**Kick-off: hospital delivery robot**

We are to develop an indoor robot that carries medicines, samples and small supplies between wards in a lockable compartment. The customer leases robots to hospitals. Units move from site to site, get hit by beds and trolleys, and are refurbished between contracts. A damaged outer panel or a worn wheel drive must therefore come off by itself, with hand tools, in 30 minutes. We plan 150 a year.

The robot must:

- carry 28 kg, all of it on any one level if need be, and keep trays for three wards apart, each 350 × 300 × 240 mm
- travel at 0.8 m/s, run on 24 V at 150 W on average, and last 5 h between charges
- stay within 600 mm wide, 900 mm long and 1,500 mm high, and turn on the spot in a 1.1 m corridor
- weigh no more than 90 kg empty, for the vans' tail lifts
- climb 1:12 ramps loaded, stay parked on them without power, and cross 10 mm sills
- stop from full speed when it meets a stair edge
- stay upright, empty, under a side push of 15% of its weight at 1.3 m
- have an emergency stop to PL d of ISO 13849-1
- let one person push it away and open the compartment with a key when its battery is flat
- stand daily wiping with disinfectant, and a drink spilled on top
- show people a friendly face, and take orders on a touchscreen no higher than 1.2 m
- charge at the customer's existing docks, whose two sprung contacts sit on the centre line, 87 and 129 mm above the floor

The build cost should stay under 9,000 euros, with no more than 30,000 euros for tooling. Processes and suppliers are open.

---

**What the floors ask**

I budget 72 kg for the empty robot. Adding up the pieces gives nearer 83 kg, so I size for that: 111 kg, or 1,090 N, with the load aboard. A 1:12 ramp then takes 1,090 / 12 = 91 N. Sills will ask for more.

The corridor settles where the driven axle goes. On a 900 mm body with the axle 100 mm from the tail, the nose sweeps an 800 mm radius and needs a 1.6 m corridor. I put two driven wheels near the middle and a castor at each corner. The body is 796 mm long and its nose lies 463 mm from the axle, so it turns in a 926 mm circle.

Six wheels on a rigid frame don't all touch. At the foot of a ramp the castors stand 215 mm ahead of the axle and 250 mm behind it, which lifts the drive wheels by 215 × 250 / 465 / 12 = 9.6 mm. Each drive therefore slides on two vertical rails, 13 mm down and 2 mm up. Two tension springs a side, stretched 31 mm at 2.63 N/mm, press it down with 163 N. With the drives' own weight, about 68 N each, the two tyres carry 460 N. At a friction of 0.6 that gives 277 N of grip, whatever the payload.

With the load aboard, about 330 N rests on the rear castors. To start with these 75 mm wheels against a 6.4 mm sill takes 330 × 20.9 / 31.1 = 222 N, which the grip covers. A 10 mm sill takes 306 N, which it doesn't. Stiffer springs would help there, but they would take load off the castors. Those must hold the tail down when the brakes bite, and they have little to spare: the 40 Ah battery, which reaches 42 mm further forward than a 30 Ah one, takes about 3 N off the rear pair. Whether they stay down in a full stop, empty, is to be tested.

**A wheel that holds its own gearbox**

222 N on two 170 mm wheels is 9.4 N m each. A motor that fits inside the wheel gives 4.3 N m. Driving directly, the pair would push with 101 N, hardly more than the ramp takes. I add one planetary stage, module 1 with 24, 24 and 72 teeth. Its carrier stands still and its ring turns the wheel: 4.3 × 3 × 0.9 = 11.6 N m, with 23 N m at peak. The peak puts 23 / 0.036 / 3 = 213 N on each planet's mesh with the ring.

The gears are 42CrMo4. Housing, carrier and drum are turned from 6061, which saves casting tools at 300 drives a year. The housing's neck is the wheel's fixed axle. A 6812 bearing runs on it, and a 6902 on a stub axle supports the wheel's outer side. Over a crest each wheel may carry 545 N while its sliding plate stands on the stop pegs, 71 mm further in. That is 39 N m, or 19 N m a carriage, which the rail supplier must confirm.

A 2 N m power-off brake on each motor shaft gives 2 × 3 × 2 / 0.085 = 141 N at the floor, against the ramp's 91 N. A knob at the back pulls both brake levers through Bowden cables and locks, so a dead robot rolls.

**Cabinet behind, face in front**

People use the screen and the cargo space from opposite ends. A door at the front would have to share that face with the laser scanner's slot, 416 mm wide and 273 mm above the floor. So the cabinet stands at the rear and opens backward, and a lower round console in front carries face, screen and stop button. The battery lies low between the front castors, because every kilogram up high costs stability.

The frame is a 4 mm S235 base plate, ten sawn 20 × 40 aluminium posts, two slimmer posts under the head, and aluminium decks. A welded frame would need a jig, and a bent member couldn't be changed by itself.

The cabinet's liner is 0.6 mm stainless sheet with hemmed edges. Each shelf hangs on four M4 screws, 69 N apiece with all 28 kg on it. The door is two aluminium skins bonded to a frame of aluminium stiles and stainless rails, a box that resists twisting on its seal. A motor deadbolt with a self-locking worm holds it, and a key draws the bolt without power.

The tooling budget rules out injection moulds for covers this large. Front shell, head band, head rim, deck and the tower's navy edges are thermoformed ABS. Most other panels are 3 mm ABS, cut by laser and bent hot where they curve. Odd-shaped carriers and seats are printed in PA12. Most panels screw on, so one can be changed alone; head and door are bonded units that are changed whole. The charging contacts are nickel-plated brass bars at the docks' two heights.

**Bought parts, cables, assembly**

Motors, brakes, encoders, rails, castors, the 24 V 40 Ah battery, computer, motor driver, safety controller and sensors are bought. Our own boards distribute power, read the sensors and light the eyes.

The computer's supply rises through a grommet on the right, and most other leads rise on the left. Motor leads leave through a hole in the axle neck, are clamped to the sliding plate and hang in a loop that follows the suspension. The front shell and the base's two covers are wired on the bench and plug in with enough slack to stand 150 mm off. The shell's own leads pass the deck in an open notch, so they come away with it.

Assembly runs upward from the base plate: posts, castors, the finished drives, electrics, middle deck and battery. Then come the electronics tray, the cabinet lowered in from above, head plate, door and lock, and last the head and covers. For service, the battery lifts out through the middle deck once the front shell is off and the scanner's lead is laid aside, and tips forward over the scanner's slot. A hatch in the cabinet's floor opens the way to fuses, motor driver and the drives' upper screws.

**Against the brief**

- Size: met, 524 mm over the side screws' heads and 556 mm once the drives are moved out, 796 mm long, 1,344 mm high, within 600 × 900 × 1,500 mm. Turning: met, 926 mm in a 1,100 mm corridor.
- Mass: about 83 kg by estimate; to be weighed.
- Trays: met, on three levels for 350 × 300 × 240 mm each. The door opening is 402 mm wide, the lowest bay 269 mm high, and the shelves over 370 mm deep.
- Payload on one level: 69 N a screw is light, as the liner bears 0.6 × 4 × 205 = 492 N under each before it yields; the sag of the shelves and of the floor's hatch is to be tested.
- Speed: to be tested. 90 rpm on a 170 mm wheel would be 0.8 m/s with nothing to spare, and a loaded tyre rolls on a slightly smaller radius. The drives therefore run up to 95 rpm, enough down to an 81 mm radius. Their motors then turn at 285 rpm, or 30 rad/s, and make about 30 × 4.3 / 15 = 8.6 V, well below the battery's 24 V.
- Average power: to be tested. Computer, brakes, screen and the other steady loads I can add up take about 85 W, which leaves 65 W for driving and the rest.
- Running time: met with a new battery, if the average power holds. A 30 Ah pack would last 720 Wh / 150 W = 4.8 h, so the robot has a 40 Ah one: 960 / 150 = 6.4 h against 5 h. Worn to 80% it gives 960 × 0.8 / 150 = 5.1 h, too close to call, so the wear at which it is replaced is to be worked out from the measured power. It is 42 mm longer, and the scanner's slot stops it 33 mm short of rising straight up ahead of the computer. Tipped forward over the slot's rear edge, it comes out: its upper rear edge swings on √(167² + 122²) = 207 mm. At the height of the computer's underside, 189 mm above the slot, it is √(207² − 189²) = 84 mm behind that edge, and the computer begins at 134 mm.
- Ramp, driving and parked: met. At the ramp's foot the springs are 9.6 mm shorter, which still leaves 216 N of grip; that and the 141 N of braking exceed the 91 N needed.
- Sills: missed in part. I expect it to roll over 10 mm at 0.2 m/s, which is to be tested, but it can't start loaded with its rear castors against such a sill. Sills are mapped as slow zones of 0.2 m/s, since a square 6.4 mm one at 0.8 m/s would, by estimate, overload the front castors. Stopped with its rear castors against one, the robot backs off and takes it again at 0.2 m/s, which belongs in the same test. That doesn't mend the miss: 100 mm castor wheels must, as they need 330 × 30 / 40 = 248 N. Their room under the covers is to be worked out.
- Stair edge: missed if the power fails right at the edge, to be tested otherwise. Stopping at 2 m/s² after 50 ms takes 200 mm, and the front sensors look 202 mm ahead of the castors. The brakes alone need about 290 mm loaded, so a power failure right at the edge isn't covered. The front sensors must look further ahead than those 290 mm; their height and angle are to be worked out.
- Side push: just missed. On rigid wheels it tips at about 814 × 0.2 / 1.3 = 125 N against the 122 N asked. With the give of tyres and springs I estimate 121 N. Each drive must move out 20 mm, which widens the base to 556 mm: 814 × 0.22 / 1.3 = 138 N, about 133 N with the give, to be confirmed by a pull on the robot. The hatch in the cabinet's floor must widen too, or it no longer bares the drives' outer upper screws. How the base's covers and bumpers make room for the wheels is to be worked out.
- Emergency stop: the safety controller is rated PL d; the whole chain is still to be assessed.
- Flat battery: missed in part. The key and the brake release work without power. The knob may need up to 150 N, so pushing by one person is to be tested. Locked open, it lets the robot run away on a ramp; a lever at hand height that brakes when let go must replace it, with 4 : 1 leverage so that holding it takes 150 / 4 = 38 N. Its place, its linkage and the run of its cables are to be worked out.
- Wiping and spills: gaskets, a gutter and a splash guard are in place; to be tested. Some disinfectants crack stressed ABS and polycarbonate, so the covers' sheet must be checked against those the hospitals use.
- Screen: met, its window's upper edge is 1,021 mm above the floor, against 1,200 mm. The face is there; whether people find it friendly is to be tested.
- Docks: contact heights met, 87 and 129 mm; docking is to be tested.
- Panel or drive off in 30 minutes: to be tested. Bonded to the cabinet's liner, the tower's front panel couldn't be changed alone, so six screws hold it, in nuts in the upper shelf and the roof. The head covers its lower part, so front shell and head come off first: 4 + 6 + 6 = 16 screws, or 16 minutes at a minute each, which leaves 14 for the plugs and the lifting. This change is to be timed too. A drive takes at least 8 + 8 + 8 = 24 screws, for the base's covers, the hatch and its bracket. That leaves 6 minutes for its leads and brake cable, so quicker fasteners for the hatch are to be worked out.
- Cost: not costed, and neither is the tooling against its 30,000 euros; both need suppliers' quotes. Thermoformed and laser-cut covers, sawn posts, turned hubs and bought electronics serve it.

The bumpers give only a few millimetres, so scanner and sonars must slow the robot before it touches anyone. That takes a safety-rated scanner on the safety controller; the present one only reports to the computer, so this is missed. Which scanner fits behind the slot, and which controller has inputs for it, is to be worked out.

**Open points**

- Not yet in the model, and holding up the robot's release: the drives moved out, with wider base covers and hatch; the hatch's quicker fasteners; the larger castor wheels; front sensors that look further ahead; the lever for the brakes; and the safety-rated scanner with its controller.

design.py (build123d, millimetres) builds the pieces and their assembly, and ends with product, the parts list, where each made piece names the folder of its shop programs. Its other words: bodies: what moves as one, the first standing still; joins: how the copies of a body hold; joints: a tree, each at 0 in the pose drawn; stops: copies that meet at the end of a range; loops: pins that close a linkage; couples: gears, screws, belts and cables; rolls: how it runs on the floor; springs: their two ends; cables: drawn only; order: each copy with the way it comes from, and how far; show: about six seconds of the product at work; along: threaded on before the wire is fixed; carries: the load of its use; yearly: how many are made in a year; spec: the ratings, loads, sizes and flows of such a product; drives: what moves each axis; tools: tool points with their payload. Part 1 of 5:

FILE: design.py
"""Hospital delivery robot: a round console ahead of a lockable cabinet, on a base with two sprung hub drives and four castors."""
import math
from functools import cache

from build123d import *


# ---- Body
R, NOSE_Y = 250, -140  # the nose is a half cylinder about this upright axis
TOWER_Y = -20  # the tower's front
REAR_Y, REAR_R = 390, 10  # the back and its corners, which lie behind the ends of the straight bumpers
WALL, SEAM, GLUE = 3, 1, 0.2
FLOOR_GAP = 30
BUMPER_T, BUMPER_TOP = 8, 60  # the bumpers are safety edges
BUMPER_LEAD_ANGLE, BUMPER_LEAD_X, BUMPER_LEAD_Y, BUMPER_LEAD_HOLE = -35, -110, 335, 16  # a lead passes its hole with its plug on
COVER_TOP, SHELL_Z, LAP = 176, 202, 4  # the navy band shows between these heights and laps behind both covers
SHELL_TOP, SHELL_END = 880, -149
DIP_Z, DIP_X = 861, 222  # the shell's top edge dips to bare the collar
COLLAR_Z, HEAD_Z = 856, 891
RIM_Z, RIM_TOP, RIM_R = 996, 1003.5, (255.5, 245)  # the head's chamfer
DECK_R, LEDGE_R = 243.5, 236
CROWN_Z, CROWN_R = 1035, 950
SLOT_W, SLOT_Z, SLOT_H = 416, 273, 32  # the scanner's slot
SLOT_RAKE, SLOT_CORNERS = 3, (20, 6.2)  # its ends sweep up from a round lower corner; the upper one is the cutter's
RECESS_Z, RECESS_SIZE, RECESS_TAPER, RECESS_BLEND = 786, (208, 108), 48, 8  # the chest recess, on the nose's tangent plane
RAMP = ((248, 733), (218, 813))  # its floor, as radius and height
DEPTH_EYES, DEPTH_PITCH, DEPTH_HOLE = 3, 27, 20
DEPTH_SIZE, DEPTH_FACE, DEPTH_SCREWS = (86, 24, 18), -WALL - 3, 45  # the depth camera's lenses stand 2 clear of the shell
WEDGE_W, WEDGE_END, WEDGE_WALL, WEDGE_SCREW_AT = 80, -346, 4, (33, -358)  # its bracket
STRIPE_ANGLE, STRIPE_T = 70, 1.5
STRIPE_FOOT, STRIPE_R, STRIPE_TIP = (-30, 442), 37, (62, 818)
STRIPE_WAIST = ((-27, 655), (41, 620))
WINDOW_ANGLE, WINDOW_Z = 60, (147, 172)
WINDOW_X = (-75, -58, 77)  # upper and lower front corner, rear end
FLANK_ANGLE, FLANK_Z, FLANK_DEEP, FLANK_TILT, FLANK_SIZE = 52, 164, 8, 45, (20, 15, 10)  # a sensor behind each window watches the floor ahead of and outside the castor
CONTACT_SIZE, CONTACT_Z, CONTACT_FACE = (76, 25, 8), (129, 87), -386.5
CONTACT_SCREW_X, CONTACT_BACK = 31, -374.5
LUG_X, LUG_SIZE, LUG_TUBE, LUG_WINDOW = 16, (18, 8, 1.6), (4.2, 7), (48, 12)  # a charging lead's lug is screwed straight on the brass, through a window of the carrier
NOSE_SCREW_ANGLE, NOSE_SCREW_Z, NOSE_WASHER = 19, 84, (12, 1)
DOCK_Z, DOCK_SIZE, DOCK_STEM = 207, (28, 12, 5), (5, 2.5)

# ---- Face and deck
VISOR_Z, VISOR_SIZE, VISOR_T, VISOR_TAPE = 934.5, (274, 68), 2, 0.3
CAMERA_Z, CAMERA_D, CAMERA_RING = 969, 22, 33
EYE_ANGLE, EYE_Z, EYE_D, EYE_GAP, EYE_TURN = 24.5, 937, (49, 35), 62, 46
EYE_BOSS, EYE_SEAT, EYE_SCREW_R, EYE_BOARD_Z, EYE_PLUG_Y = 68, 13, 30, 20, 8  # behind the visor
CAMERA_SEAT, CAMERA_SCREW_X = 10, 20
SCREEN_AT, SCREEN_TILT, SCREEN_WINDOW = (0, -246, 1012.5), 7, (222, 138)
SCREEN_LEDGE, SCREEN_BEVEL, SCREEN_BEZEL = 4, 62, 1.5
SCREEN_SIZE, SCREEN_BAR, SCREEN_SCREW_PITCH, SCREEN_GRIP = (234, 150, 7), 14, 100, 8
FOAM_T, FOAM_SQUEEZED = 2, 1.4  # the gaskets of screen, deck and hatch
DECK_GASKET_W = 10
STOP_AT, STOP_HOLE, STOP_TRAVEL = (200, -112, 1007.5), 22.3, 4
DECK_OVER = 0.25  # the shallow deck is thinned so little in forming that its wall is this much thicker under the nuts
STOP_PAD, STOP_PAD_OUT = 54, 8  # its level seat runs out at the crown's side, and drains there
BUTTON_AT, BUTTON_HOLE = (175, -184), 25
GASKET_T, GASKET_SQUEEZED = 1, 0.8  # the sealing washer under a fitting's bezel
MIC_Y, MIC_D = (-356, -166), 6
DIMPLE_R, DIMPLE_DEEP = 34, 3  # the front microphone lies in a hollow of the deck
SONAR_PITCH, SONAR_HOLE, SONAR_CAN, SONAR_BEZEL = 27, 19, 14, 21.5
SONAR_CHEST_Z, SONAR_FLANK = (705.5, 398), (22, 219)
POD_ANGLE, POD_Z, POD_PROUD, POD_TILT, POD_OPENING = 21, 149, 7, 12, (21, 121)
REAR_SONAR_X, REAR_SONAR_Y, REAR_SONAR_Z = 150, 300, 145  # two look back, and one from each rear flank

# ---- Tower
TOWER_TOP, TOWER_SEAM, TOWER_R = 1344, 1203, 80
PANEL_X, SIDE_X = 242, 259  # half widths of the white front and over the navy edges
EDGE_R, EDGE_FACE = 20, 60
EDGE_Z = SHELL_Z + LAP + SEAM
TOWER_MID = (TOWER_Y + REAR_Y) / 2
SIDE_SCREW_Z = (300, 720, 1140)

# ---- Frame
BASE_T, MID_Z, MID_T, PLATE_T = 4, 231, 4, 3
BASE_TOP, MID_TOP = FLOOR_GAP + BASE_T, MID_Z + MID_T
HEAD_PLATE_Z, TOP_PLATE_Z = COLLAR_Z - PLATE_T, 1203
POST_W, POST_L, POST_PORT, POST_TAP = 20, 40, 4.2, 15
GROOVE_MOUTH, GROOVE_LIP, GROOVE_W, GROOVE_DEEP = 6.2, 1.8, 11, 6.1
POST_X = R - 2 * WALL - POST_W / 2
CONSOLE_POST_Y, BASE_POST_Y, MIDDLE_POST_Y = -58, 215, (-275, 341)
NOSE_POST_AT, NOSE_POST_PAD = (190, -236), 52  # two posts carry the head from the front castors' brackets
TOWER_POST_X, TOWER_POST_Y = SIDE_X - 2 * WALL - POST_W / 2, (40, 330)
BASE_SCREW_Z, CONSOLE_SCREW_Z, PAD_SIZE = (80, 140), (330, 730), 30
BLOCK_SIZE, BLOCK_HOLE_AT = (24, 22, 12), 13
HEAD_BLOCK_ANGLES, HEAD_BLOCK_Y, BULKHEAD_X, BULKHEAD_Y = (30, 70), -95, 228, -50
SHELL_BLOCK_ANGLE, SHELL_BAR, SHELL_BLOCK_L, SHELL_BLOCK_HOLES, SHELL_TAP = 85, 12, 30, (16, 25), 9
GROMMET_AT, GROMMET_HOLE = ((-197, -110), (197, -110)), 30
LOCK_GROMMET_AT, SMALL_GROMMET_HOLE = (-241, 185), 12
NOTCH_ANGLE, NOTCH_D = 68, 36  # the shell's own leads pass the deck in an open notch, and come away with the shell
GUTTER_W, GUTTER_T = 10, 1
BRIDGE_Y, HATCH_W, HATCH_END, CABLE_TIE_X, BUNDLE = (-50, -30), 190, 274, 80, 11.5  # the deck is open ahead of its bridge for the battery, and behind it for the boards
VENT_Y, VENT_Z, VENT_SLOT, VENT_PITCH = -113, (780, 420), 3.5, 7
FAN_SIZE, FAN_SCREWS, FAN_FLANGE = (60, 25), 50, 4
SPEAKER_W, SPEAKER_CUT, SPEAKER_SCREWS, SPEAKER_FLANGE, BAFFLE_T = 52, 48, 42, 0.8, 8
TRAY_Z, TRAY_T, TRAY_LIP, TRAY_SCREW_Z = (440, 680), 2, 16, (470, 650)
FOOT_T = 2  # the mounting flange of a bought unit
CLEAR = {3: 3.4, 4: 4.5, 5: 5.5, 8: 8.5}
SPRING_WASHERS = {3: (6.2, 0.8), 4: (7.6, 0.9)}
WASHER_T, CLINCH_HOLE, STANDOFF_HOLE = 0.8, {4: 5.4, 5: 6.4}, 4.2
CLINCH_Z = (-0.9, 2)  # the ends of a clinch nut's shank and body, from the sheet's face
INSERT_D, INSERT_L, INSERT_HOLE_L = 5, 6, 8

# ---- Cabinet and door
LINER_T, SHELF_T, SHELF_LIP, SHELF_PLAY, STEEL_BEND, HEM_L = 0.6, 1, 24, 0.3, 1, 6
LINER_X, LINER_BACK, LINER_Z, OPENING_X = TOWER_POST_X - POST_W / 2, 360.8, (MID_TOP, 1194), 201
FLOOR_Z, SHELF_Z, SHELF_SCREW_DROP, SHELF_SCREW_Y = 243, (560, 877, LINER_Z[1]), 14, (90, 280)
LID_Y, LID_SIZE, LID_LAND, LID_T = 156, (380, 328), 20, 2  # the floor's hatch: the way to fuses, plugs, motor driver and the drives' top screws
TIE_X, TIE_Z = 150, 838
TOWER_FRONT_SCREW_X = (-190, 0, 190)
STILE_X, DOOR_Y, DOOR_Z, DOOR_RAIL_T, DOOR_SWING = 224, 377, (239, 1197.5), 4, 100  # the door's frame turns about its left stile
BUFFER_W, OVERTRAVEL = 5.5, 0.8  # a finger on each rail meets the post, just past where the bolt holds the door
SKIN_X, SKIN_Z, SKIN_T, LINING_T = 237, (237, 1201.5), 1, 0.8
PIVOT, PIVOT_D, PIVOT_L, BUSH_D, DOOR_WASHER_T = (STILE_X, DOOR_Y), 8, 11, 10, 3
STAY_R, STAY_L, STAY_W, STAY_T, STAY_SLOT_Y, STAY_PIN_L, STAY_PIN_HEAD = 150, 260, 14, 4, 340, 8, 16
FRICTION_D, FRICTION_T, FRICTION_GAP = 18, 1, 0.8  # a wave washer in this gap presses two washers on the top plate, so the door stays where it is left
SEAL_X, SEAL_Z, SEAL_W, SEAL_T, SEAL_FOOT = 218, (245, 1192), 16, 6.6, 2  # a lip of 40 Shore A, which the liner's flanges, floor and roof bend back by 1.2: about 10 N for the whole door
LOCK_AT, BOLT, BOLT_OUT, BOLT_GUIDE, LOCK_STROKE = (-185, DOOR_Y), 8, 15, 26, 12
BOLT_TAPER = (3, 5)
LOCK_SIZE, LOCK_CASE_Y, LOCK_SCREWS, LOCK_PLUG, LOCK_PLUG_Z, KEYHOLE = (36, 34, 60), -8, 48, (14, 28), 47, 16
SWITCH_AT, SWITCH_D, SWITCH_L, SWITCH_GAP = (-135, 369), 8, 30, 1.5  # it sees the upper rail's front edge, and loses it 3 from shut
HANDLE_AT, HANDLE_SIZE, HANDLE_WALL, HANDLE_FLANGE, HANDLE_LIP = (-183, 960), (52, 120), 2, 5, 16  # a sunk pull: nothing stands out past the bumpers
RIB_X, RIB_T, RIB_Z, RIB_SCREW_Y, RIB_SCREW_Z = 228, 6, 1216, (120, 250), 1228

# ---- Castors and base
CASTOR_D, CASTOR_W, CASTOR_H, CASTOR_OFF, CASTOR_HUB, CASTOR_AXLE, CASTOR_T, CASTOR_RACE, CASTOR_RH = 75, 25, 100, 30, 32, 8, 2.5, 50, 9  # the bought castor's wheel and fork
CASTOR_PL, CASTOR_PW, CASTOR_PT, CASTOR_HX, CASTOR_HY, CASTOR_HOLE = 77, 67, 2.5, 61.5, 51.5, 8.2  # and its plate
FRONT_CASTOR, REAR_CASTOR, CASTOR_WELL = (165, -180), (170, 285), 140  # as far out as they can swivel under the covers
HAT_T, HAT_SPAN, HAT_L, HAT_W, HAT_SCREWS = 4, 146, 200, 70, (184, 48)
BATTERY_SIZE, BATTERY_Y, BATTERY_T, BATTERY_LIP = (180, 167, 195), -146, 2, 30
BATTERY_EAR_Y, BATTERY_EAR, BATTERY_SCREWS, BATTERY_SOCKET_X, BATTERY_SOCKET_Z = 56, (230, 38), (212, 20), (-22, 36, 64), 120
STRAP_W, STRAP_LIP, BATTERY_FOAM = 48, 12, MID_TOP - BASE_TOP - BATTERY_T - BATTERY_SIZE[2]
DRIVER_AT, DRIVER_SIZE, DRIVER_SCREWS = (0, 215), (150, 97, 31), (162, 60)
CONTACTOR_AT, CONTACTOR_SIZE, CONTACTOR_SCREWS = (-60, 320), (44, 44, 60), 56
DROP_AT, REAR_DROP_AT, DROP_SCREWS = (45, -352), (226, 362), 30
SOCKET_X, SOCKET_Z, RELEASE_STEM = (30, -30, 90), 125, (8, 24)  # brake release, charging socket and main switch
NICHE_SIZE, NICHE_SCREWS = (170, 70), 48  # they lie sunk in the service panel, which is screwed to the rear post
SCANNER_Y, SCANNER_Z, SCANNER_D, SCANNER_SCREWS = -352, MID_TOP + 8, 58, 40
LEVEL_SCREWS, LEVEL_GAP = ((-38, -352), (38, -352), (0, -305)), 5
SLOT_BACK, SLOT_POSTS, SLOT_POST_L = -272, ((-120, -300), (120, -300)), 35
BOARD_T, BOARD_LIFT = 1.6, 10
POWER_AT, POWER_SIZE, POWER_HOLES, MAIN_FUSE = (0, 45), (100, 140), (90, 130), (0, -42)
GUARD_SIZE, GUARD_T = (108, 148, 70), 0.8
POWER_PLUGS = {"battery": (-22, -57), "drives": (22, -57), "dock": (-39, -26), "socket": (-39, -6), "computer": (-39, 16),
               "contactor": (-28, 61), "lock": (-6, 61), "driver": (22, 61), "safety": (19, 46), "control": (41, 34)}
CONTROL_AT, CONTROL_SIZE, CONTROL_HOLES = (110, 560), (110, 80), (100, 70)
CONTROL_PLUGS = {"power": (-30, -33), "can": (-6, -33), "sonar": (8, -33), "nose": (31, -33), "tail": (48, -11), "beacon": (48, 9),
                 "eyes": (-30, 33), "button": (-8, 33), "fan": (12, 33), "computer": (32, 33), "debug": (-48, 0)}
JUNCTION_AT, JUNCTION_SIZE, JUNCTION_HOLES = ((0, -322), (130, 335)), (100, 44), (90, 34)  # nose and tail board hang under the deck; the base's covers plug in there
NOSE_PLUGS = {"contacts": (-30, 11), "edge": (-6, 13), "cover": (24, 13), "right drop": (12, 0), "left drop": (32, 0), "dock": (-30, -11), "safety": (-6, -13), "control": (24, -13)}
TAIL_PLUGS = {"right edge": (-30, -13), "rear edge": (-12, -13), "left edge": (6, -13), "cover": (28, -13), "right drop": (12, 0), "left drop": (32, 0), "safety": (-12, 13), "control": (24, 13)}
SAFETY_AT, SAFETY_SIZE, SAFETY_SCREWS = (197, 560), (100, 45, 85), 112
SAFETY_SOCKETS = [(y, z) for z in (30, 48, 66) for y in (10, -10)]
COMPUTER_AT, COMPUTER_SIZE, COMPUTER_SCREWS = (-90, 560), (180, 120, 55), (196, 80)

# ---- Hub drive. Heights run outward along the axle from the sliding plate's outer face; y is up.
WHEEL_D, TYRE_Z, TYRE_EDGE, TRACK, AXLE_Y = 170, (35, 95), 3, 400, 65
AXLE_Z, DRIVE_X = WHEEL_D / 2, TRACK / 2 - sum(TYRE_Z) / 2
FIT, TIGHT, LEAD = 0.04, 0.04, 0.5  # a pilot's clearance, a pressed bush's interference, a lead-in chamfer
SEAT_TIGHT = 0.015  # N7 for the rings that turn with the wheel; each has a shoulder, and retaining compound for when the hub is warm
WAVE_T = 0.6  # the room of a wave washer, which takes up the sum of the tolerances along the axle
MOTOR_D, MOTOR_BORE, ROTOR_D, ROTOR_BORE, STACK_Z, STACK_L, WINDING_L, ROTOR_OVER = 115, 87, 85.8, 72, 36, 25, 6.5, 2
SMALL_BEARING, BIG_BEARING = (15, 28, 7), (60, 78, 10)  # 6902 and 6812
RELIEF_D, ABUT_D = 25, 19  # shoulders for the small bearing's outer and inner ring
SPIGOT_D, SPIGOT_L, NECK_L, NECK_SCREW_R, NECK_SCREW_ANGLES = 30, 3, 13, 23, (30, 150, 210, 270, 330)
LEAD_Y, LEAD_HOLE, LEAD_D, LEAD_PITCH = 22, 11, 3.4, 3.5  # three silicone wires of 2 mm2 and the Hall cable lie two by two
HOUSING_D, HOUSING_FLOOR, HOUSING_END, HOUSING_SCREW_R = 129, (14.5, 19.5), 72, 61
CARRIER_Z, CARRIER_PILOT, CARRIER_END = 66, 69, 77
MODULE, SUN_TEETH, PLANET_TEETH, BACKLASH, GEAR_Z, GEAR_W = 1, 24, 24, 0.08, 78.2, 10
RING_TEETH, PLANET_R, GEAR_END = SUN_TEETH + 2 * PLANET_TEETH, MODULE * (SUN_TEETH + PLANET_TEETH) / 2, GEAR_Z + GEAR_W
PIN_D, PIN_L, PLANET_BUSH, SPACER_D = 8, 24, (12, 12), 10
PIN_TIGHT, PIN_PLAY = 0.03, 0.04  # pressing closes the bush's bore from 8.03 to 8.00, so the play comes off the pin
CAP_D, CAP_Z, CAP_T, STUB_Z = 60, 89.4, 5, 98
RING_D, RING_SCREW_R, PLANET_RELIEF = 98, 43, (76, 1.2)  # the drum stands clear of the planets' teeth
DRUM_D, DRUM_RIM, DRUM_BORE, DRUM_Z, DRUM_FACE, DRUM_END, DRUM_SCREW_R, DRUM_HUB = 144, 147, 132, 10, 93, 108.5, 69.5, (74, 64)
COVER_HUB, COVER_Z = 88, (1, 5)
BRAKE_D, BRAKE_L, BRAKE_BORE, BRAKE_SCREW_R, BRAKE_SCREW_ANGLES = 76, 37, 10, 33, (30, 150, 270)  # both brakes give 141 N: enough for a 1 : 12 ramp and, by estimate, too little to lift the empty robot's rear castors, which is to be tested
LEVER_Z, LEVER_T, LEVER_W, LEVER_ARM, LEVER_SWING, SHEATH_D = -32.5, 5, 14, 66, 10, 5  # the brake's hand release
RELEASE_STROKE, WIRE_PITCH = 11.5, 5.5
ENCODER_D, ENCODER_BORE, ENCODER_L, ENCODER_PLATE_T, READER_SCREWS = 20.4, 8, 18, 4, ((-14, 27.7), (14, 27.7))
KEY_W, KEY_L, KEY_SUNK, KEY_PROUD, KEY_Z = 5, 16, 3, 2.3, 48
BRAKE_KEY_W, BRAKE_KEY_L, BRAKE_KEY_SUNK, BRAKE_KEY_PROUD, BRAKE_KEY_Z = 3, 10, 1.8, 1.4, -24
CLIP_GROOVE = (14.3, 1.1)
SLIDE_T, SLIDE_W, SLIDE_Y, SLIDE_EAR = 12, 198, (-50, 60, 126), 24
BUMP, DROOP = 2, 13  # pushed from the side, the robot soon stands on a drive wheel's stop; the foot of a 1 : 12 ramp takes 9.6 of the droop
LEAD_SLOT, LEAD_GROOVE, CLAMP_Y, CLAMP_SCREWS, CLAMP_T, CLAMP_DEEP = 10, (8, 7.5), 54, 18, 2, 6.5  # the groove is shallower under the clamp, which grips the leads there
RAIL_X, RAIL_L, RAIL_PITCH, RAIL_H, CARRIAGE_HOLES, CARRIAGE_TAP = 64, 95, 25, 13, 20, 3.5
SPRING_X, SPRING_Y, SPRING_Z = 88, (-24, 116), 16
SPRING_D, SPRING_WIRE, SPRING_COILS, SPRING_FREE = 17, 2.2, 28, 89  # 2.63 N/mm, stretched 31: 163 N a side, so with their own weight the drive wheels carry 56 % of the empty robot
ANCHOR_D, ANCHOR_EYE, ANCHOR_REACH, ANCHOR_TAIL = 5, 3, 10, 6  # from the peg's axis to the hook's wire; screwing an anchor in or out sets the force
PEG_D, PEG_END, PEG_TAP = 10, 22, 10
BRACKET_T, BRACKET_W, BRACKET_FOOT, BRACKET_TOP, ARCH = 4, 200, -65, 70, (94, 110)
FOOT_SCREWS = [(x, -49) for x in (-86, -62, 62, 86)]
TOP_SCREWS = [(x, z) for x in (-40, 40) for z in (-10, 20)]
WEB_Z = -SLIDE_T - RAIL_H
ENCODER_Z = -SLIDE_T - BRAKE_L - ENCODER_PLATE_T
INNER_BEARING_Z = HOUSING_FLOOR[1] - SMALL_BEARING[2]
SPRING_L = SPRING_Y[1] - SPRING_Y[0] - 2 * ANCHOR_REACH  # from hook to hook, as the free length is

UP = (Align.CENTER, Align.CENTER, Align.MIN)
DOWN = (Align.CENTER, Align.CENTER, Align.MAX)
FLIP = Rot(180, 0, 0)
SIDES = (1, -1)  # the robot's left, then its right


def polar(r, angle):
    return r * math.cos(math.radians(angle)), r * math.sin(math.radians(angle))


def grid(w, l):
    return [(i * w / 2, j * l / 2) for i in (-1, 1) for j in (-1, 1)]


def facing(at, way, x_dir=None):
    """A place whose z points the given way."""
    return Location(Plane(origin=at, x_dir=x_dir or ((0, 1, 0) if abs(way[0]) > 0.99 else (1, 0, 0)), z_dir=way))


def on_nose(angle, z, r=R):
    """A place on the nose, so many degrees from the middle: z points outward, y up."""
    c, s = polar(1, angle)
    return facing((r * s, NOSE_Y - r * c, z), (s, -c, 0), (c, s, 0))


def on_crown(x, y):
    """A place on the deck's crown, with z square to it."""
    run = Vector(x, min(y - NOSE_Y, 0), 0)
    normal = Vector(run.X, run.Y, math.sqrt(CROWN_R**2 - run.length**2)) / CROWN_R
    return Location(Plane(origin=(x, y, CROWN_Z - CROWN_R * (1 - normal.Z)), z_dir=normal))


def head_r(z):
    """The head band's radius, which flares upward."""
    return R - (R - RIM_R[0]) * (z - HEAD_Z) / (RIM_Z - HEAD_Z)


# ---- Places that pieces share
HEAD_DRAFT = math.degrees(math.atan((R - RIM_R[0]) / (RIM_Z - HEAD_Z)))
DRIVES = [facing((s * DRIVE_X, AXLE_Y, AXLE_Z), (s, 0, 0), (0, s, 0)) for s in SIDES]
HATS = [Pos(s * x, y, BASE_TOP) * Rot(0, 0, 90) for x, y in (FRONT_CASTOR, REAR_CASTOR) for s in SIDES]
CASTORS = [Pos(s * x, y, CASTOR_H) * Rot(0, 0, -90) for x, y in (FRONT_CASTOR, REAR_CASTOR) for s in SIDES]
CHEST_SONARS = [on_nose(0, z) * Rot(0, 0, 90) for z in SONAR_CHEST_Z] + [on_nose(s * SONAR_FLANK[0], SONAR_FLANK[1]) for s in SIDES]
POD_FACE = Pos(0, 0, POD_PROUD) * Rot(-POD_TILT, 0, 0) * Rot(0, 0, 90)
PODS = [on_nose(s * POD_ANGLE, POD_Z) for s in SIDES]
REAR_SONARS = [facing((x, y, REAR_SONAR_Z), way) for x, y, way in ((R, REAR_SONAR_Y, (1, 0, 0)), (REAR_SONAR_X, REAR_Y, (0, 1, 0)), (-REAR_SONAR_X, REAR_Y, (0, 1, 0)), (-R, REAR_SONAR_Y, (-1, 0, 0)))]
SONAR_PAIR = [Pos(s * SONAR_PITCH / 2, 0) for s in SIDES]
EYES = [on_nose(s * EYE_ANGLE, EYE_Z, head_r(EYE_Z)) * Rot(0, 0, s * (EYE_TURN - 90) + 90) for s in SIDES]  # each ring is open toward its -x
CAMERA = on_nose(0, CAMERA_Z, head_r(CAMERA_Z))
VISOR = on_nose(0, VISOR_Z, head_r(VISOR_Z) - WALL + VISOR_T + VISOR_TAPE) * Rot(-HEAD_DRAFT, 0, 0)
SCREEN = Pos(*SCREEN_AT) * Rot(SCREEN_TILT, 0, 0)
SCREEN_BACK, DEPTH_BACK = -WALL - FOAM_SQUEEZED - SCREEN_SIZE[2], DEPTH_FACE - DEPTH_SIZE[2]
FLANK_LOOK = Pos(0, 0, -FLANK_DEEP) * Rot(FLANK_TILT, 0, 0)
DEPTH_EYE = on_nose(0, RECESS_Z + RECESS_SIZE[1] / 2) * Rot(90 - RECESS_TAPER, 0, 0) * Pos(0, -19, 0)
BUTTONS = [on_crown(s * BUTTON_AT[0], BUTTON_AT[1]) * Pos(0, 0, -0.1) for s in SIDES]  # the crown falls so far to where washer and nut bear
MICS = [on_crown(0, MIC_Y[0]) * Pos(0, 0, -DIMPLE_DEEP), SCREEN * Pos(0, SCREEN_WINDOW[1] / 2 + SCREEN_LEDGE, 0) * Rot(90 - SCREEN_BEVEL, 0, 0) * Pos(0, 11, 0)]
NOSE_SCREWS = [on_nose(s * NOSE_SCREW_ANGLE, NOSE_SCREW_Z) for s in SIDES]
NICHE_Y = MIDDLE_POST_Y[1] + POST_L / 2 + PLATE_T
SOCKETS = [facing((x, NICHE_Y, SOCKET_Z), (0, 1, 0)) for x in SOCKET_X]
BUMPER_Z = (FLOOR_GAP + BUMPER_TOP) / 2
BUMPER_LEADS = [on_nose(BUMPER_LEAD_ANGLE, BUMPER_Z), facing((BUMPER_LEAD_X, REAR_Y, BUMPER_Z), (0, 1, 0)), *[facing((s * R, BUMPER_LEAD_Y, BUMPER_Z), (s, 0, 0)) for s in SIDES]]
SIDE_BUMPER_Y = (AXLE_Y + SEAM, REAR_Y - REAR_R)
DROPS = [Pos(s * x, y, BASE_TOP) * Rot(0, 0, turn) for (x, y), turn in ((DROP_AT, 0), (REAR_DROP_AT, 90)) for s in SIDES]
LOCK = Pos(*LOCK_AT, TOP_PLATE_Z + PLATE_T)
LOCK_FACE = Pos(0, LOCK_CASE_Y + LOCK_SIZE[1] / 2, LOCK_PLUG_Z) * Rot(-90, 0, 0)
BLOCK_HOLE = Pos(0, BLOCK_HOLE_AT)
SHELL_SCREWS = [on_nose(s * SHELL_BLOCK_ANGLE, z) for z in (MID_TOP + SHELL_BAR / 2, HEAD_PLATE_Z - SHELL_BAR / 2) for s in SIDES]
SHELL_BLOCKS = [at * Pos(0, 0, -WALL - 0.1) for at in SHELL_SCREWS]
COLLAR_IN = WALL + 0.1
HEAD_BLOCKS = [on_nose(s * a, COLLAR_Z, R - COLLAR_IN - WALL) * Rot(-90, 0, 0) for a in HEAD_BLOCK_ANGLES for s in SIDES]
HEAD_BLOCKS += [Pos(s * (R - COLLAR_IN - WALL), HEAD_BLOCK_Y, COLLAR_Z) * Rot(0, 0, 90 * s) for s in SIDES]  # these hold the head's back down beside the console's posts
DOOR_FACE, DOOR_INSIDE, STAY_Z = DOOR_Y + POST_W / 2 + SKIN_T, DOOR_Y - POST_W / 2 - LINING_T, TOP_PLATE_Z - FRICTION_T - STAY_T
TRAY_Y = CONSOLE_POST_Y - POST_L / 2 - TRAY_T
POWER = Pos(*POWER_AT, BASE_TOP + GUARD_T + BOARD_LIFT)
CONTROL = facing((CONTROL_AT[0], TRAY_Y - BOARD_LIFT, CONTROL_AT[1]), (0, -1, 0))
COMPUTER = facing((COMPUTER_AT[0], TRAY_Y, COMPUTER_AT[1]), (0, -1, 0))
SAFETY = facing((SAFETY_AT[0], TRAY_Y, SAFETY_AT[1]), (0, -1, 0), (0, 0, 1))
NOSE_BOARD, TAIL_BOARD = (Pos(*at, MID_Z - BOARD_LIFT) * FLIP for at in JUNCTION_AT)


def spots(places):
    return [(p.position.X, p.position.Y) for p in places]


def about(centre, points):
    return [(centre[0] + x, centre[1] + y) for x, y in points]


def pair(pitch):
    return [(-pitch / 2, 0), (pitch / 2, 0)]


def ports(x, *ys):
    """The screw ports of posts that stand on both sides."""
    return [(s * x, y + k * POST_W / 2) for s in SIDES for y in ys for k in (-1, 1)]


def stay_ends(swing):
    """The stay's pin in the door and its pin in the top plate's slot, with the door so far open."""
    (x, y), = about(PIVOT, [polar(STAY_R, 180 - swing)])
    return [(x, y), (x - math.sqrt(STAY_L**2 - (y - STAY_SLOT_Y) ** 2), STAY_SLOT_Y)]


STAY_ENDS, CASTOR_HOLES = stay_ends(0), grid(CASTOR_HX, CASTOR_HY)
BASE_POSTS = about((0, BASE_POST_Y), pair(2 * POST_X)) + [(0, y) for y in MIDDLE_POST_Y]
BASE_PORTS = [(x, y + s * POST_W / 2) for x, y in BASE_POSTS for s in SIDES]
HAT_FEET = spots([hat * Pos(*p) for hat in HATS for p in grid(*HAT_SCREWS)])
BRACKET_FEET = spots([d * Pos(x, 0, z) for d in DRIVES for x, z in FOOT_SCREWS])
BRACKET_TOPS = spots([d * Pos(x, 0, z) for d in DRIVES for x, z in TOP_SCREWS])
BATTERY_FEET, STRAP_FEET = (about((0, BATTERY_Y + y), grid(*BATTERY_SCREWS)) for y in (BATTERY_EAR_Y, 0))
DRIVER_FEET = about(DRIVER_AT, grid(*DRIVER_SCREWS))
CONTACTOR_FEET = about(CONTACTOR_AT, pair(CONTACTOR_SCREWS))
DROP_FEET = spots([at * Pos(*p) for at in DROPS for p in pair(DROP_SCREWS)])
POWER_FEET = about(POWER_AT, grid(*POWER_HOLES))
JUNCTION_FEET = [p for at in JUNCTION_AT for p in about(at, grid(*JUNCTION_HOLES))]
SAFETY_FEET = about(SAFETY_AT, [(0, s * SAFETY_SCREWS / 2) for s in SIDES])
NOSE_POSTS = [(s * NOSE_POST_AT[0], NOSE_POST_AT[1]) for s in SIDES]
SHELL_FEET = spots([b * Pos(0, 0, -deep) for b in SHELL_BLOCKS[:2] for deep in SHELL_BLOCK_HOLES])
HEAD_FEET = spots([b * BLOCK_HOLE for b in HEAD_BLOCKS])
WEDGE_FEET = about((0, WEDGE_SCREW_AT[1]), pair(2 * WEDGE_SCREW_AT[0]))
SCREEN_SCREWS = grid(SCREEN_SIZE[0] + SCREEN_BAR, SCREEN_SCREW_PITCH)
LOCK_FEET = about(LOCK_AT, about((0, LOCK_CASE_Y), pair(LOCK_SCREWS)))
LID_SCREWS = [(i * (LID_SIZE[0] - LID_LAND) / 2, LID_Y + j * (LID_SIZE[1] - LID_LAND) / 2) for i in (-1, 0, 1) for j in (-1, 0, 1) if i or j]
SHELVES = [Pos(0, 0, FLOOR_Z) * Rot(0, 180, 0)] + [Pos(0, 0, z) for z in SHELF_Z]  # the floor lies lips up, as a spill tray
SHELF_SCREW_Z = [(at * Pos(0, 0, -SHELF_SCREW_DROP)).position.Z for at in SHELVES]
CABINET_SCREW_Z = (SHELF_SCREW_Z[0], SHELF_SCREW_Z[-1])  # floor and roof are screwed through the posts
TOWER_FRONT_SCREWS = [(x, z) for z in SHELF_SCREW_Z[-2:] for x in TOWER_FRONT_SCREW_X]  # into the front lips of upper shelf and roof
SIDE_SCREW_Y = (TOWER_POST_Y[0] - POST_W / 2, TOWER_POST_Y[1] + POST_W / 2)
CABINET_SCREWS = [(y, z) for y in SIDE_SCREW_Y for z in CABINET_SCREW_Z]
FRONT_SCREW_Y, REAR_SCREW_Y = CONSOLE_POST_Y - POST_W / 2, BASE_POST_Y + POST_W / 2
RAIL_HOLES = [(k - 1.5) * RAIL_PITCH for k in range(4)]
CARRIAGE_FEET = [p for s in SIDES for p in about((s * RAIL_X, 0), grid(CARRIAGE_HOLES, CARRIAGE_HOLES))]
PLANETS = [polar(PLANET_R, a) for a in (0, 120, 240)]
SPACERS = [polar(PLANET_R, a) for a in (60, 180, 300)]
NECK_SCREWS = [polar(NECK_SCREW_R, a) for a in NECK_SCREW_ANGLES]
BRAKE_SCREWS = [polar(BRAKE_SCREW_R, a) for a in BRAKE_SCREW_ANGLES]
HOUSING_SCREWS, RING_SCREWS, DRUM_SCREWS = ([polar(r, 60 * k) for k in range(6)] for r in (HOUSING_SCREW_R, RING_SCREW_R, DRUM_SCREW_R))
ROTOR_HOLES, ROTOR_HOLE = [polar(24, 60 * k) for k in range(6)], 16


# ---- Sketches and tools that pieces share
def holes(points, d, plane=Plane.XY, depth=None):
    """Round bars to cut with: right through, or so deep below the plane."""
    with BuildPart() as bars:
        with BuildSketch(plane):
            with Locations(*points):
                Circle(d / 2)
        extrude(amount=-depth if depth else 1500, both=not depth)
    return bars.part


def bores(places, d, depth=12):
    """Short round bars through a wall, each along the z of its place."""
    with BuildPart() as bars:
        with Locations(*places):
            Cylinder(d / 2, 2 * depth)
    return bars.part


def bent(points, t, radius, plane):
    """The section of sheet t thick, bent along a centre line with this inner radius."""
    with BuildSketch(plane) as section:
        with BuildLine():
            FilletPolyline(*points, radius=radius + t / 2)
        trace(line_width=t)
    return section.sketch


def hem(end, way, side, t, plane):
    """The section of an open hem, on a sheet whose centre line runs this way to its end, and folds to that side."""
    end, way, side = Vector(end), Vector(way), Vector(side)
    start, back = end - way * 2 * t, end - way * 2 * t + side * 3 * t
    with BuildSketch(plane) as section:
        with BuildLine():
            ThreePointArc(start, start + (way + side) * 1.5 * t, back)
            Line(back, back - way * HEM_L)
        trace(line_width=t)
    return section.sketch


def broken(*corners):
    """A turned outline as (radius, height) from (diameter, height); a third number chamfers that corner."""
    points, out = [Vector(c[0] / 2, c[1]) for c in corners], []
    for k, (corner, at) in enumerate(zip(corners, points)):
        beside = (points[k - 1], points[(k + 1) % len(points)])
        out += [at + (p - at).normalized() * corner[2] for p in beside] if len(corner) > 2 else [at]
    return [(round(p.X, 4), round(p.Y, 4)) for p in out]


def half_section(outline, plane=Plane.XZ):
    with BuildSketch(plane) as section:
        with BuildLine():
            Polyline(*outline, close=True)
        make_face()
    return section.sketch


def plan(inset, z=0, front=-1000, back=1000):
    """The body's outline in plan, drawn in by inset and cut off between two lines across."""
    with BuildSketch(Plane.XY.offset(z)) as outline:
        with BuildLine():
            r = R - inset
            ThreePointArc((-r, NOSE_Y), (0, NOSE_Y - r), (r, NOSE_Y))
            FilletPolyline((r, NOSE_Y), (r, REAR_Y - inset), (-r, REAR_Y - inset), (-r, NOSE_Y), radius=max(REAR_R - inset, 1))
        make_face()
        with Locations((0, (front + back) / 2)):
            Rectangle(4 * R, back - front, mode=Mode.INTERSECT)
    return outline.sketch


def hoop(inset, t, z, **ends):
    """The section of a strip that follows the body."""
    return plan(inset, z, **ends) - plan(inset + t, z)


def wrapped(outline, r, t):
    """An outline laid along z on a cylinder that touches the XY plane from below, with a wall of t square to it."""
    drum = Face.revolve(Edge.make_line((r, -1000, -r), (r, 1000, -r)), 180, Axis((0, 0, -r), (0, -1, 0)))
    patch = drum.intersect(Solid.extrude(outline.face().moved(Pos(0, 0, 1)), (0, 0, -r))).faces()[0]
    return Solid.thicken(patch, -t if patch.normal_at().Z > 0 else t)


# ---- Covers: thermoformed ABS, routed after forming
def recess(grown):
    """The chest recess: sloping walls, and a floor that ramps out toward its lower edge."""
    slope, out = math.radians(RECESS_TAPER), 12
    more = 2 * (grown / math.cos(slope) + out * math.tan(slope))
    (r0, z0), (r1, z1) = RAMP
    fall = (r0 - r1) / (z1 - z0)
    floor = [(r0 - fall * (z - z0) - grown * math.hypot(1, fall), z) for z in (z0 - 40, z1 + 40)]
    with BuildPart() as scoop:
        with BuildSketch(Plane(on_nose(0, RECESS_Z, R + out))):
            SlotOverall(RECESS_SIZE[0] + more, RECESS_SIZE[1] + more)
        extrude(amount=-43 - out, taper=RECESS_TAPER)
        revolve(half_section([(0, floor[0][1]), *floor, (0, floor[1][1])], Plane.XZ.offset(-NOSE_Y)), Axis((0, NOSE_Y, 0), (0, 0, 1)), mode=Mode.SUBTRACT)
        fillet(scoop.faces().sort_by(Axis.Y)[-1].edges(), RECESS_BLEND + grown)
    return scoop.part


def shell_body(inset, low, high, back=SHELL_END):
    with BuildPart() as body:
        extrude(plan(inset, low, back=back), high - low, dir=(0, 0, 1))
        add(recess(inset), mode=Mode.SUBTRACT)
    return body.part


def slot_outline():
    with BuildSketch(Plane.XZ) as outline:
        Polygon(*[(s * (SLOT_W / 2 + rake), z) for s in SIDES for rake, z in ((-SLOT_RAKE, SLOT_Z), (SLOT_RAKE, SLOT_Z + SLOT_H))[::s]], align=None)
        for row, radius in zip((0, -1), SLOT_CORNERS):
            fillet(outline.vertices().group_by(Axis.Y)[row], radius)
    return outline.sketch


def dip_outline():
    with BuildSketch(Plane.XZ) as outline:
        with BuildLine():
            ThreePointArc((-DIP_X, SHELL_TOP), (0, DIP_Z), (DIP_X, SHELL_TOP))
            Line((-DIP_X, SHELL_TOP), (DIP_X, SHELL_TOP))
        make_face()
    return outline.sketch


SHELL_BORES = [([sonar * at for sonar in CHEST_SONARS for at in SONAR_PAIR], SONAR_HOLE),
               ([DEPTH_EYE * Pos((k - (DEPTH_EYES - 1) / 2) * DEPTH_PITCH, 0) for k in range(DEPTH_EYES)], DEPTH_HOLE),
               ([on_nose(0, DOCK_Z + DOCK_STEM[1])], DOCK_STEM[0]), (SHELL_SCREWS, CLEAR[4])]
DECK_BORES = [([Pos(*STOP_AT)], STOP_HOLE), (BUTTONS, BUTTON_HOLE), (MICS, MIC_D)]


def make_front_shell():
    with BuildPart() as shell:
        add(shell_body(0, SHELL_Z, SHELL_TOP))
        add(shell_body(WALL, SHELL_Z - 1, SHELL_TOP + 1, NOSE_Y), mode=Mode.SUBTRACT)
        extrude(slot_outline(), 2 * R, dir=(0, -1, 0), mode=Mode.SUBTRACT)
        extrude(dip_outline(), 2 * R, dir=(0, -1, 0), mode=Mode.SUBTRACT)
        for places, d in SHELL_BORES:
            add(bores(places, d, WALL + 2), mode=Mode.SUBTRACT)
    return shell.part


def crown_z(r, inset=0):
    return CROWN_Z - CROWN_R + math.sqrt((CROWN_R - inset) ** 2 - r * r)


def round_the_head(section, back):
    """A section, as radius and height, carried round the nose and straight back along both sides."""
    with BuildPart() as body:
        revolve(section, Axis((0, NOSE_Y, 0), (0, 0, -1)), 180)
        extrude(section, back - NOSE_Y, dir=(0, 1, 0))
        extrude(section.mirror(Plane.YZ), back - NOSE_Y, dir=(0, 1, 0))
    return body.part


HEAD_PLANE = Plane.XZ.offset(-NOSE_Y)
HEAD_BACK = TOWER_Y - FOAM_SQUEEZED
BAND_TOP = RIM_Z - 0.15  # room for the cement under the rim
BAND_SKIN = [(R, HEAD_Z), (head_r(BAND_TOP), BAND_TOP)]
RIM_SKIN = [(RIM_R[0], RIM_Z), (RIM_R[1], RIM_TOP), (DECK_R + 0.6, crown_z(DECK_R + 0.6, WALL + GLUE)), (LEDGE_R, crown_z(LEDGE_R, WALL + GLUE))]


def visor_outline(play=0):
    """About the visor's middle; the camera's ring hangs into it from above."""
    with BuildSketch() as outline:
        SlotOverall(VISOR_SIZE[0] - 2 * play, VISOR_SIZE[1] - 2 * play)
        with Locations((0, CAMERA_Z - VISOR_Z)):
            Circle(CAMERA_RING / 2 + play, mode=Mode.SUBTRACT)
        fillet(outline.vertices().filter_by(lambda v: v.Y > 0 and abs(v.X) < CAMERA_RING), 3 - play)
    return outline.sketch


def make_head_band():
    with BuildPart() as band:
        add(round_the_head(half_section(BAND_SKIN + [(r - WALL, z) for r, z in BAND_SKIN[::-1]], HEAD_PLANE), HEAD_BACK))
        extrude(VISOR * Pos(0, 0, 10) * visor_outline(), -R / 2, mode=Mode.SUBTRACT)
        add(bores([CAMERA], CAMERA_D), mode=Mode.SUBTRACT)
    return band.part


def make_head_rim():  # cemented on the band along the crease; its ledge carries the deck
    under = [(LEDGE_R, crown_z(LEDGE_R, 2 * WALL + GLUE)), (DECK_R, crown_z(DECK_R, 2 * WALL + GLUE)), (RIM_R[1] + 1.7, RIM_TOP - 5.45), (RIM_R[0] - 5.2, RIM_Z)]
    with BuildPart() as rim:
        add(round_the_head(half_section(RIM_SKIN + under, HEAD_PLANE), HEAD_BACK))
    return rim.part


def deck_body(inset, reach, low, back, over=0):
    """All under the crown, less the screen's bevelled recess, the stop button's level seat and the microphone's hollow."""
    with BuildSketch(HEAD_PLANE) as section:
        with BuildLine():
            ThreePointArc(*[(r, crown_z(r, inset)) for r in (0, reach / 2, reach)])
            Polyline((reach, crown_z(reach, inset)), (reach, low), (0, low), (0, crown_z(0, inset)))
        make_face()
    with BuildPart() as body:
        add(round_the_head(section.sketch, back))
        more = inset * math.tan(math.radians(45 - SCREEN_BEVEL / 2))
        with BuildSketch(Plane(SCREEN * Pos(0, 0, -inset))):
            RectangleRounded(*[side + 2 * (SCREEN_LEDGE + more) for side in SCREEN_WINDOW], SCREEN_LEDGE + more)
        extrude(amount=25, taper=-SCREEN_BEVEL, mode=Mode.SUBTRACT)
        foot = STOP_PAD / 2 + inset * math.tan(math.radians(22.5))
        with Locations(Pos(*STOP_AT) * Pos(STOP_PAD_OUT, 0, -inset - over)):
            Cone(foot, foot + 20, 20, align=UP, mode=Mode.SUBTRACT)
        with Locations(MICS[0] * Pos(0, 0, DIMPLE_R) * Rot(0, 90, 90)):
            Sphere(DIMPLE_R + inset, mode=Mode.SUBTRACT)
    return body.part


def screen_outline():
    with BuildSketch() as outline:
        with Locations(SCREEN_AT[:2]):
            RectangleRounded(SCREEN_WINDOW[0], SCREEN_WINDOW[1] * math.cos(math.radians(SCREEN_TILT)), 2.5)
    return outline.sketch


def make_deck():
    with BuildPart() as deck:
        add(deck_body(0, DECK_R, RIM_Z - 5, HEAD_BACK))
        add(deck_body(WALL, DECK_R + 2, RIM_Z - 10, 0, DECK_OVER), mode=Mode.SUBTRACT)
        extrude(screen_outline(), TOWER_TOP, mode=Mode.SUBTRACT)
        for places, d in DECK_BORES:
            add(bores(places, d, WALL + 2), mode=Mode.SUBTRACT)
    return deck.part


def tower_outline(inset, x, low=EDGE_Z):
    """The tower from the side, drawn in by inset."""
    with BuildSketch(Plane.YZ.offset(x)) as outline:
        with BuildLine():
            a, b = (TOWER_Y + inset, low), (REAR_Y - inset, low)
            FilletPolyline(a, (a[0], TOWER_TOP - inset), (b[0], TOWER_TOP - inset), b, radius=TOWER_R - inset)
            Line(b, a)
        make_face()
    return outline.sketch


def round_the_tower(section, low):
    """A section at the tower's front foot, carried up, over the top and down the back."""
    with BuildLine(Plane.YZ) as path:
        FilletPolyline((TOWER_Y, low), (TOWER_Y, TOWER_TOP), (REAR_Y, TOWER_TOP), (REAR_Y, low), radius=TOWER_R)
    with BuildPart() as body:
        sweep(section, path.wire())
    return body.part


EDGE_FOOT = PANEL_X + SEAM / 2
EDGE_CENTRE = (SIDE_X - EDGE_R, TOWER_Y + math.sqrt(EDGE_R**2 - (EDGE_FOOT - SIDE_X + EDGE_R) ** 2))

def make_tower_edge():
    x, y = EDGE_CENTRE
    with BuildSketch(Plane.XY.offset(EDGE_Z)) as section:
        with BuildLine():
            inner = (EDGE_FOOT, y - math.sqrt((EDGE_R - WALL) ** 2 - (EDGE_FOOT - x) ** 2))
            RadiusArc((SIDE_X, y), (EDGE_FOOT, TOWER_Y), EDGE_R)
            Line((EDGE_FOOT, TOWER_Y), inner)
            RadiusArc((SIDE_X - WALL, y), inner, EDGE_R - WALL)
            Polyline((SIDE_X, y), (SIDE_X, TOWER_Y + EDGE_FACE), (SIDE_X - WALL, TOWER_Y + EDGE_FACE), (SIDE_X - WALL, y))  # it laps over the side panel
        make_face()
    with BuildPart() as edge:
        add(round_the_tower(section.sketch, EDGE_Z))
        add(holes(SIDE_SCREWS, CLEAR[4], Plane.YZ), mode=Mode.SUBTRACT)
    return edge.part


SIDE_SCREWS = [(y, z) for y in SIDE_SCREW_Y for z in SIDE_SCREW_Z]


# ---- Covers and trim: cut flat, and bent hot over a form where they curve
def make_side_panel():
    with BuildPart() as panel:
        extrude(tower_outline(EDGE_FACE / 2, SIDE_X - 2 * WALL), WALL, dir=(1, 0, 0))
        add(holes(SIDE_SCREWS, CLEAR[4], Plane.YZ), mode=Mode.SUBTRACT)
        add(holes(CABINET_SCREWS, 12, Plane.YZ), mode=Mode.SUBTRACT)  # for the heads of the cabinet's screws
    return panel.part


def make_tower_cap():
    with BuildPart() as cap:
        extrude(tower_outline(0, -PANEL_X, TOWER_SEAM + SEAM / 2), 2 * PANEL_X, dir=(1, 0, 0))
        extrude(tower_outline(WALL, -PANEL_X), 2 * PANEL_X, dir=(1, 0, 0), mode=Mode.SUBTRACT)
        add(bores([LOCK * LOCK_FACE], KEYHOLE), mode=Mode.SUBTRACT)
    return cap.part


def make_cap_rib():
    with BuildPart() as rib:
        extrude(tower_outline(WALL, 0, RIB_Z), RIB_T, dir=(1, 0, 0))
        with BuildSketch(Plane.YZ):
            with Locations((TOWER_MID, TOWER_TOP - 62)):
                SlotOverall(310, 66)
        extrude(amount=RIB_T, mode=Mode.SUBTRACT)
        add(holes([(y, RIB_SCREW_Z) for y in RIB_SCREW_Y], CLEAR[4], Plane.YZ), mode=Mode.SUBTRACT)
    return rib.part


def cross_panel(half, front, low, high, t=WALL):
    with BuildPart() as panel:
        with BuildSketch(Plane.XZ.offset(-front)):
            with Locations((0, (low + high) / 2)):
                Rectangle(2 * half, high - low)
        extrude(amount=-t)
    return panel.part


def make_tower_front():
    with BuildPart() as panel:
        add(cross_panel(PANEL_X, TOWER_Y, COLLAR_Z + SEAM, TOWER_SEAM - SEAM / 2))
        add(holes(TOWER_FRONT_SCREWS, CLEAR[4], Plane.XZ), mode=Mode.SUBTRACT)
    return panel.part


def make_rear_skirt():
    return cross_panel(PANEL_X, REAR_Y - WALL, SHELL_Z, MID_TOP)


def make_head_bulkhead():  # it carries the deck when someone leans on it or strikes the stop button
    with BuildPart() as bulkhead:
        with BuildSketch(Plane.XZ.offset(-BULKHEAD_Y)):
            with BuildLine():
                crown = [(x, crown_z(x, WALL + (0.15 if x else 0.35))) for x in (-BULKHEAD_X, 0, BULKHEAD_X)]  # its ends bear; cement fills the formed crown's scatter
                ThreePointArc(*crown)
                Polyline(crown[-1], (BULKHEAD_X, COLLAR_Z), (-BULKHEAD_X, COLLAR_Z), crown[0])
            make_face()
            with Locations(*about((0, (COLLAR_Z + RIM_TOP) / 2), pair(BULKHEAD_X - 14))):
                RectangleRounded(170, 90, 30, mode=Mode.SUBTRACT)
        extrude(amount=-WALL)
    return bulkhead.part


def console_side(pitch, d):
    with BuildPart() as panel:
        with BuildSketch(Plane.YZ):
            with Locations((SHELL_END + SEAM, SHELL_Z)):
                Rectangle(TOWER_Y - SHELL_END - 2 * SEAM, SHELL_TOP - SHELL_Z, align=Align.MIN)
            with Locations(*[(VENT_Y, z) for z in VENT_Z]):
                with GridLocations(0, VENT_PITCH, 1, 6):
                    SlotOverall(pitch - 8, VENT_SLOT, mode=Mode.SUBTRACT)
            with Locations(*about((VENT_Y, VENT_Z[0]), grid(pitch, pitch))):
                Circle(CLEAR[d] / 2, mode=Mode.SUBTRACT)
            with Locations(*[(FRONT_SCREW_Y, z) for z in CONSOLE_SCREW_Z]):
                Circle(CLEAR[4] / 2, mode=Mode.SUBTRACT)
        extrude(amount=WALL)
    return panel.part


def make_left_console_side():
    return console_side(FAN_SCREWS, 4)


def make_right_console_side():
    return console_side(SPEAKER_SCREWS, 3)


def make_speaker_baffle():  # it keeps the cone off the grille
    with BuildPart() as baffle:
        with BuildSketch():
            RectangleRounded(SPEAKER_W + 6, SPEAKER_W + 6, 6)
            Circle(SPEAKER_CUT / 2, mode=Mode.SUBTRACT)
        extrude(amount=BAFFLE_T)
        add(holes(grid(SPEAKER_SCREWS, SPEAKER_SCREWS), CLEAR[3]), mode=Mode.SUBTRACT)
    return baffle.part


def strip(inset, t, low, high, **ends):
    with BuildPart() as part:
        extrude(hoop(inset, t, low, **ends), high - low, dir=(0, 0, 1))
    return part.part


FRONT_HALF, REAR_HALF = dict(back=AXLE_Y - SEAM / 2), dict(front=AXLE_Y + SEAM / 2)  # the base's covers part at the axle


def window_outline(s, play=0):
    upper, lower, rear = WINDOW_X
    with BuildSketch() as outline:
        Polygon(*[(s * x, z) for x, z in ((lower, WINDOW_Z[0]), (rear, WINDOW_Z[0]), (rear, WINDOW_Z[1]), (upper, WINDOW_Z[1]))][::s], align=None)
        if play:
            offset(amount=-play, kind=Kind.INTERSECTION)
        fillet(outline.vertices(), 1.5 - play)
    return outline.sketch


def rounded(w, h, radius, z):
    with BuildSketch() as outline:
        with Locations((0, z)):
            RectangleRounded(w, h, radius)
    return outline.sketch


def make_front_cover():
    cuts = [(s * WINDOW_ANGLE, window_outline(s)) for s in SIDES]
    cuts += [(s * POD_ANGLE, rounded(POD_OPENING[0], WINDOW_Z[1] - POD_OPENING[1], 5, (WINDOW_Z[1] + POD_OPENING[1]) / 2)) for s in SIDES]
    cuts += [(0, rounded(CONTACT_SIZE[0] + 2, CONTACT_SIZE[1] + 2, 5, z)) for z in CONTACT_Z]
    with BuildPart() as cover:
        add(strip(0, WALL, FLOOR_GAP, COVER_TOP, **FRONT_HALF))
        for angle, outline in cuts:
            add(on_nose(angle, 0, R + 0.1) * wrapped(outline, R + 0.1, WALL + 1), mode=Mode.SUBTRACT)
        add(bores(NOSE_SCREWS, CLEAR[4]), mode=Mode.SUBTRACT)
        add(bores(BUMPER_LEADS[:1], BUMPER_LEAD_HOLE), mode=Mode.SUBTRACT)
        add(holes([(FRONT_SCREW_Y, z) for z in BASE_SCREW_Z], CLEAR[4], Plane.YZ), mode=Mode.SUBTRACT)
    return cover.part


def make_rear_cover():
    with BuildPart() as cover:
        add(strip(0, WALL, FLOOR_GAP, COVER_TOP, **REAR_HALF))
        with BuildSketch(Plane(SOCKETS[0])):
            RectangleRounded(*NICHE_SIZE, 8)
        extrude(amount=REAR_Y - NICHE_Y, mode=Mode.SUBTRACT)
        add(bores(BUMPER_LEADS[1:], BUMPER_LEAD_HOLE), mode=Mode.SUBTRACT)
        add(bores([sonar * at for sonar in REAR_SONARS for at in SONAR_PAIR], SONAR_HOLE), mode=Mode.SUBTRACT)
        add(holes([(REAR_SCREW_Y, z) for z in BASE_SCREW_Z], CLEAR[4], Plane.YZ), mode=Mode.SUBTRACT)
    return cover.part


def make_front_band():
    return strip(WALL, WALL, COVER_TOP - LAP - 1, SHELL_Z + LAP, **FRONT_HALF)


def make_rear_band():
    return strip(WALL, WALL, COVER_TOP - LAP - 1, SHELL_Z + LAP, **REAR_HALF)


def make_collar():
    return strip(COLLAR_IN, WALL, COLLAR_Z, HEAD_Z + LAP + 1, back=HEAD_BACK)


def flank_window(s):
    with BuildPart() as pane:
        add(wrapped(window_outline(s, 0.15), R, WALL))
    return pane.part


def make_left_window():
    return flank_window(1)


def make_right_window():
    return flank_window(-1)


def make_left_stripe():
    """A drop that leans back as it rises."""
    (x, z), tip = STRIPE_FOOT, STRIPE_TIP
    with BuildSketch() as outline:
        with BuildLine():
            ThreePointArc((x - STRIPE_R, z), (x, z - STRIPE_R), (x + STRIPE_R, z))
            Spline((x - STRIPE_R, z), STRIPE_WAIST[0], (tip[0] - 6, tip[1]), tangents=((0, 1), (0.75, 0.66)))
            Spline((x + STRIPE_R, z), STRIPE_WAIST[1], tip, tangents=((0, 1), (0, 1)))
            Line((tip[0] - 6, tip[1]), tip)
        make_face()
    with BuildPart() as part:
        add(wrapped(outline.sketch, R + STRIPE_T, STRIPE_T))
    return part.part


def make_right_stripe():
    with BuildPart() as part:
        add(make_left_stripe().mirror(Plane.YZ))
    return part.part


def eye_ring(play=0):
    """The open ring of an eye, with round ends."""
    with BuildSketch() as ring:
        with BuildLine(mode=Mode.PRIVATE) as arc:
            CenterArc((0, 0), sum(EYE_D) / 4, EYE_GAP / 2 - 180, 360 - EYE_GAP)
        SlotArc(arc.wire(), (EYE_D[0] - EYE_D[1]) / 2 + 2 * play)
    return ring.sketch


def make_visor():
    with BuildPart() as visor:
        add(wrapped(visor_outline(0.4), head_r(VISOR_Z) - WALL + VISOR_T + VISOR_TAPE, VISOR_T))
        for eye in EYES:
            extrude(VISOR.inverse() * eye * eye_ring(0.3), 10, both=True, mode=Mode.SUBTRACT)
    return visor.part


def make_slot_plate():
    with BuildPart() as plate:
        extrude(plan(WALL + 0.3, back=SLOT_BACK + WALL), WALL, dir=(0, 0, 1))
        add(holes([(0, SCANNER_Y)], SCANNER_D + 2), mode=Mode.SUBTRACT)
        add(holes(SLOT_POSTS, CLEAR[4]), mode=Mode.SUBTRACT)
    return plate.part


def make_slot_wall():
    return cross_panel(SLOT_W / 2, SLOT_BACK, SLOT_Z, SLOT_Z + SLOT_POST_L)


def make_cover_pad():
    with BuildPart() as pad:
        with BuildSketch():
            RectangleRounded(PAD_SIZE - 6, PAD_SIZE, 3)
            Circle(CLEAR[4] / 2, mode=Mode.SUBTRACT)
        extrude(amount=WALL)
    return pad.part


def make_cover_block():  # its hole takes an M4 insert
    with BuildPart() as block:
        with BuildSketch():
            with Locations((0, BLOCK_SIZE[1])):
                RectangleRounded(BLOCK_SIZE[0], 2 * BLOCK_SIZE[1], 5, align=(Align.CENTER, Align.MAX))
            with Locations((0, R - WALL)):
                Circle(R - WALL, mode=Mode.INTERSECT)
            with Locations(BLOCK_HOLE):
                Circle(INSERT_D / 2, mode=Mode.SUBTRACT)
        extrude(amount=BLOCK_SIZE[2])
    return block.part


# ---- Printed fittings
def head_room(inset):
    with BuildPart() as room:
        with Locations((0, NOSE_Y, HEAD_Z)):
            Cone(R - inset, RIM_R[0] - inset, RIM_Z - HEAD_Z, align=UP)
    return room.part
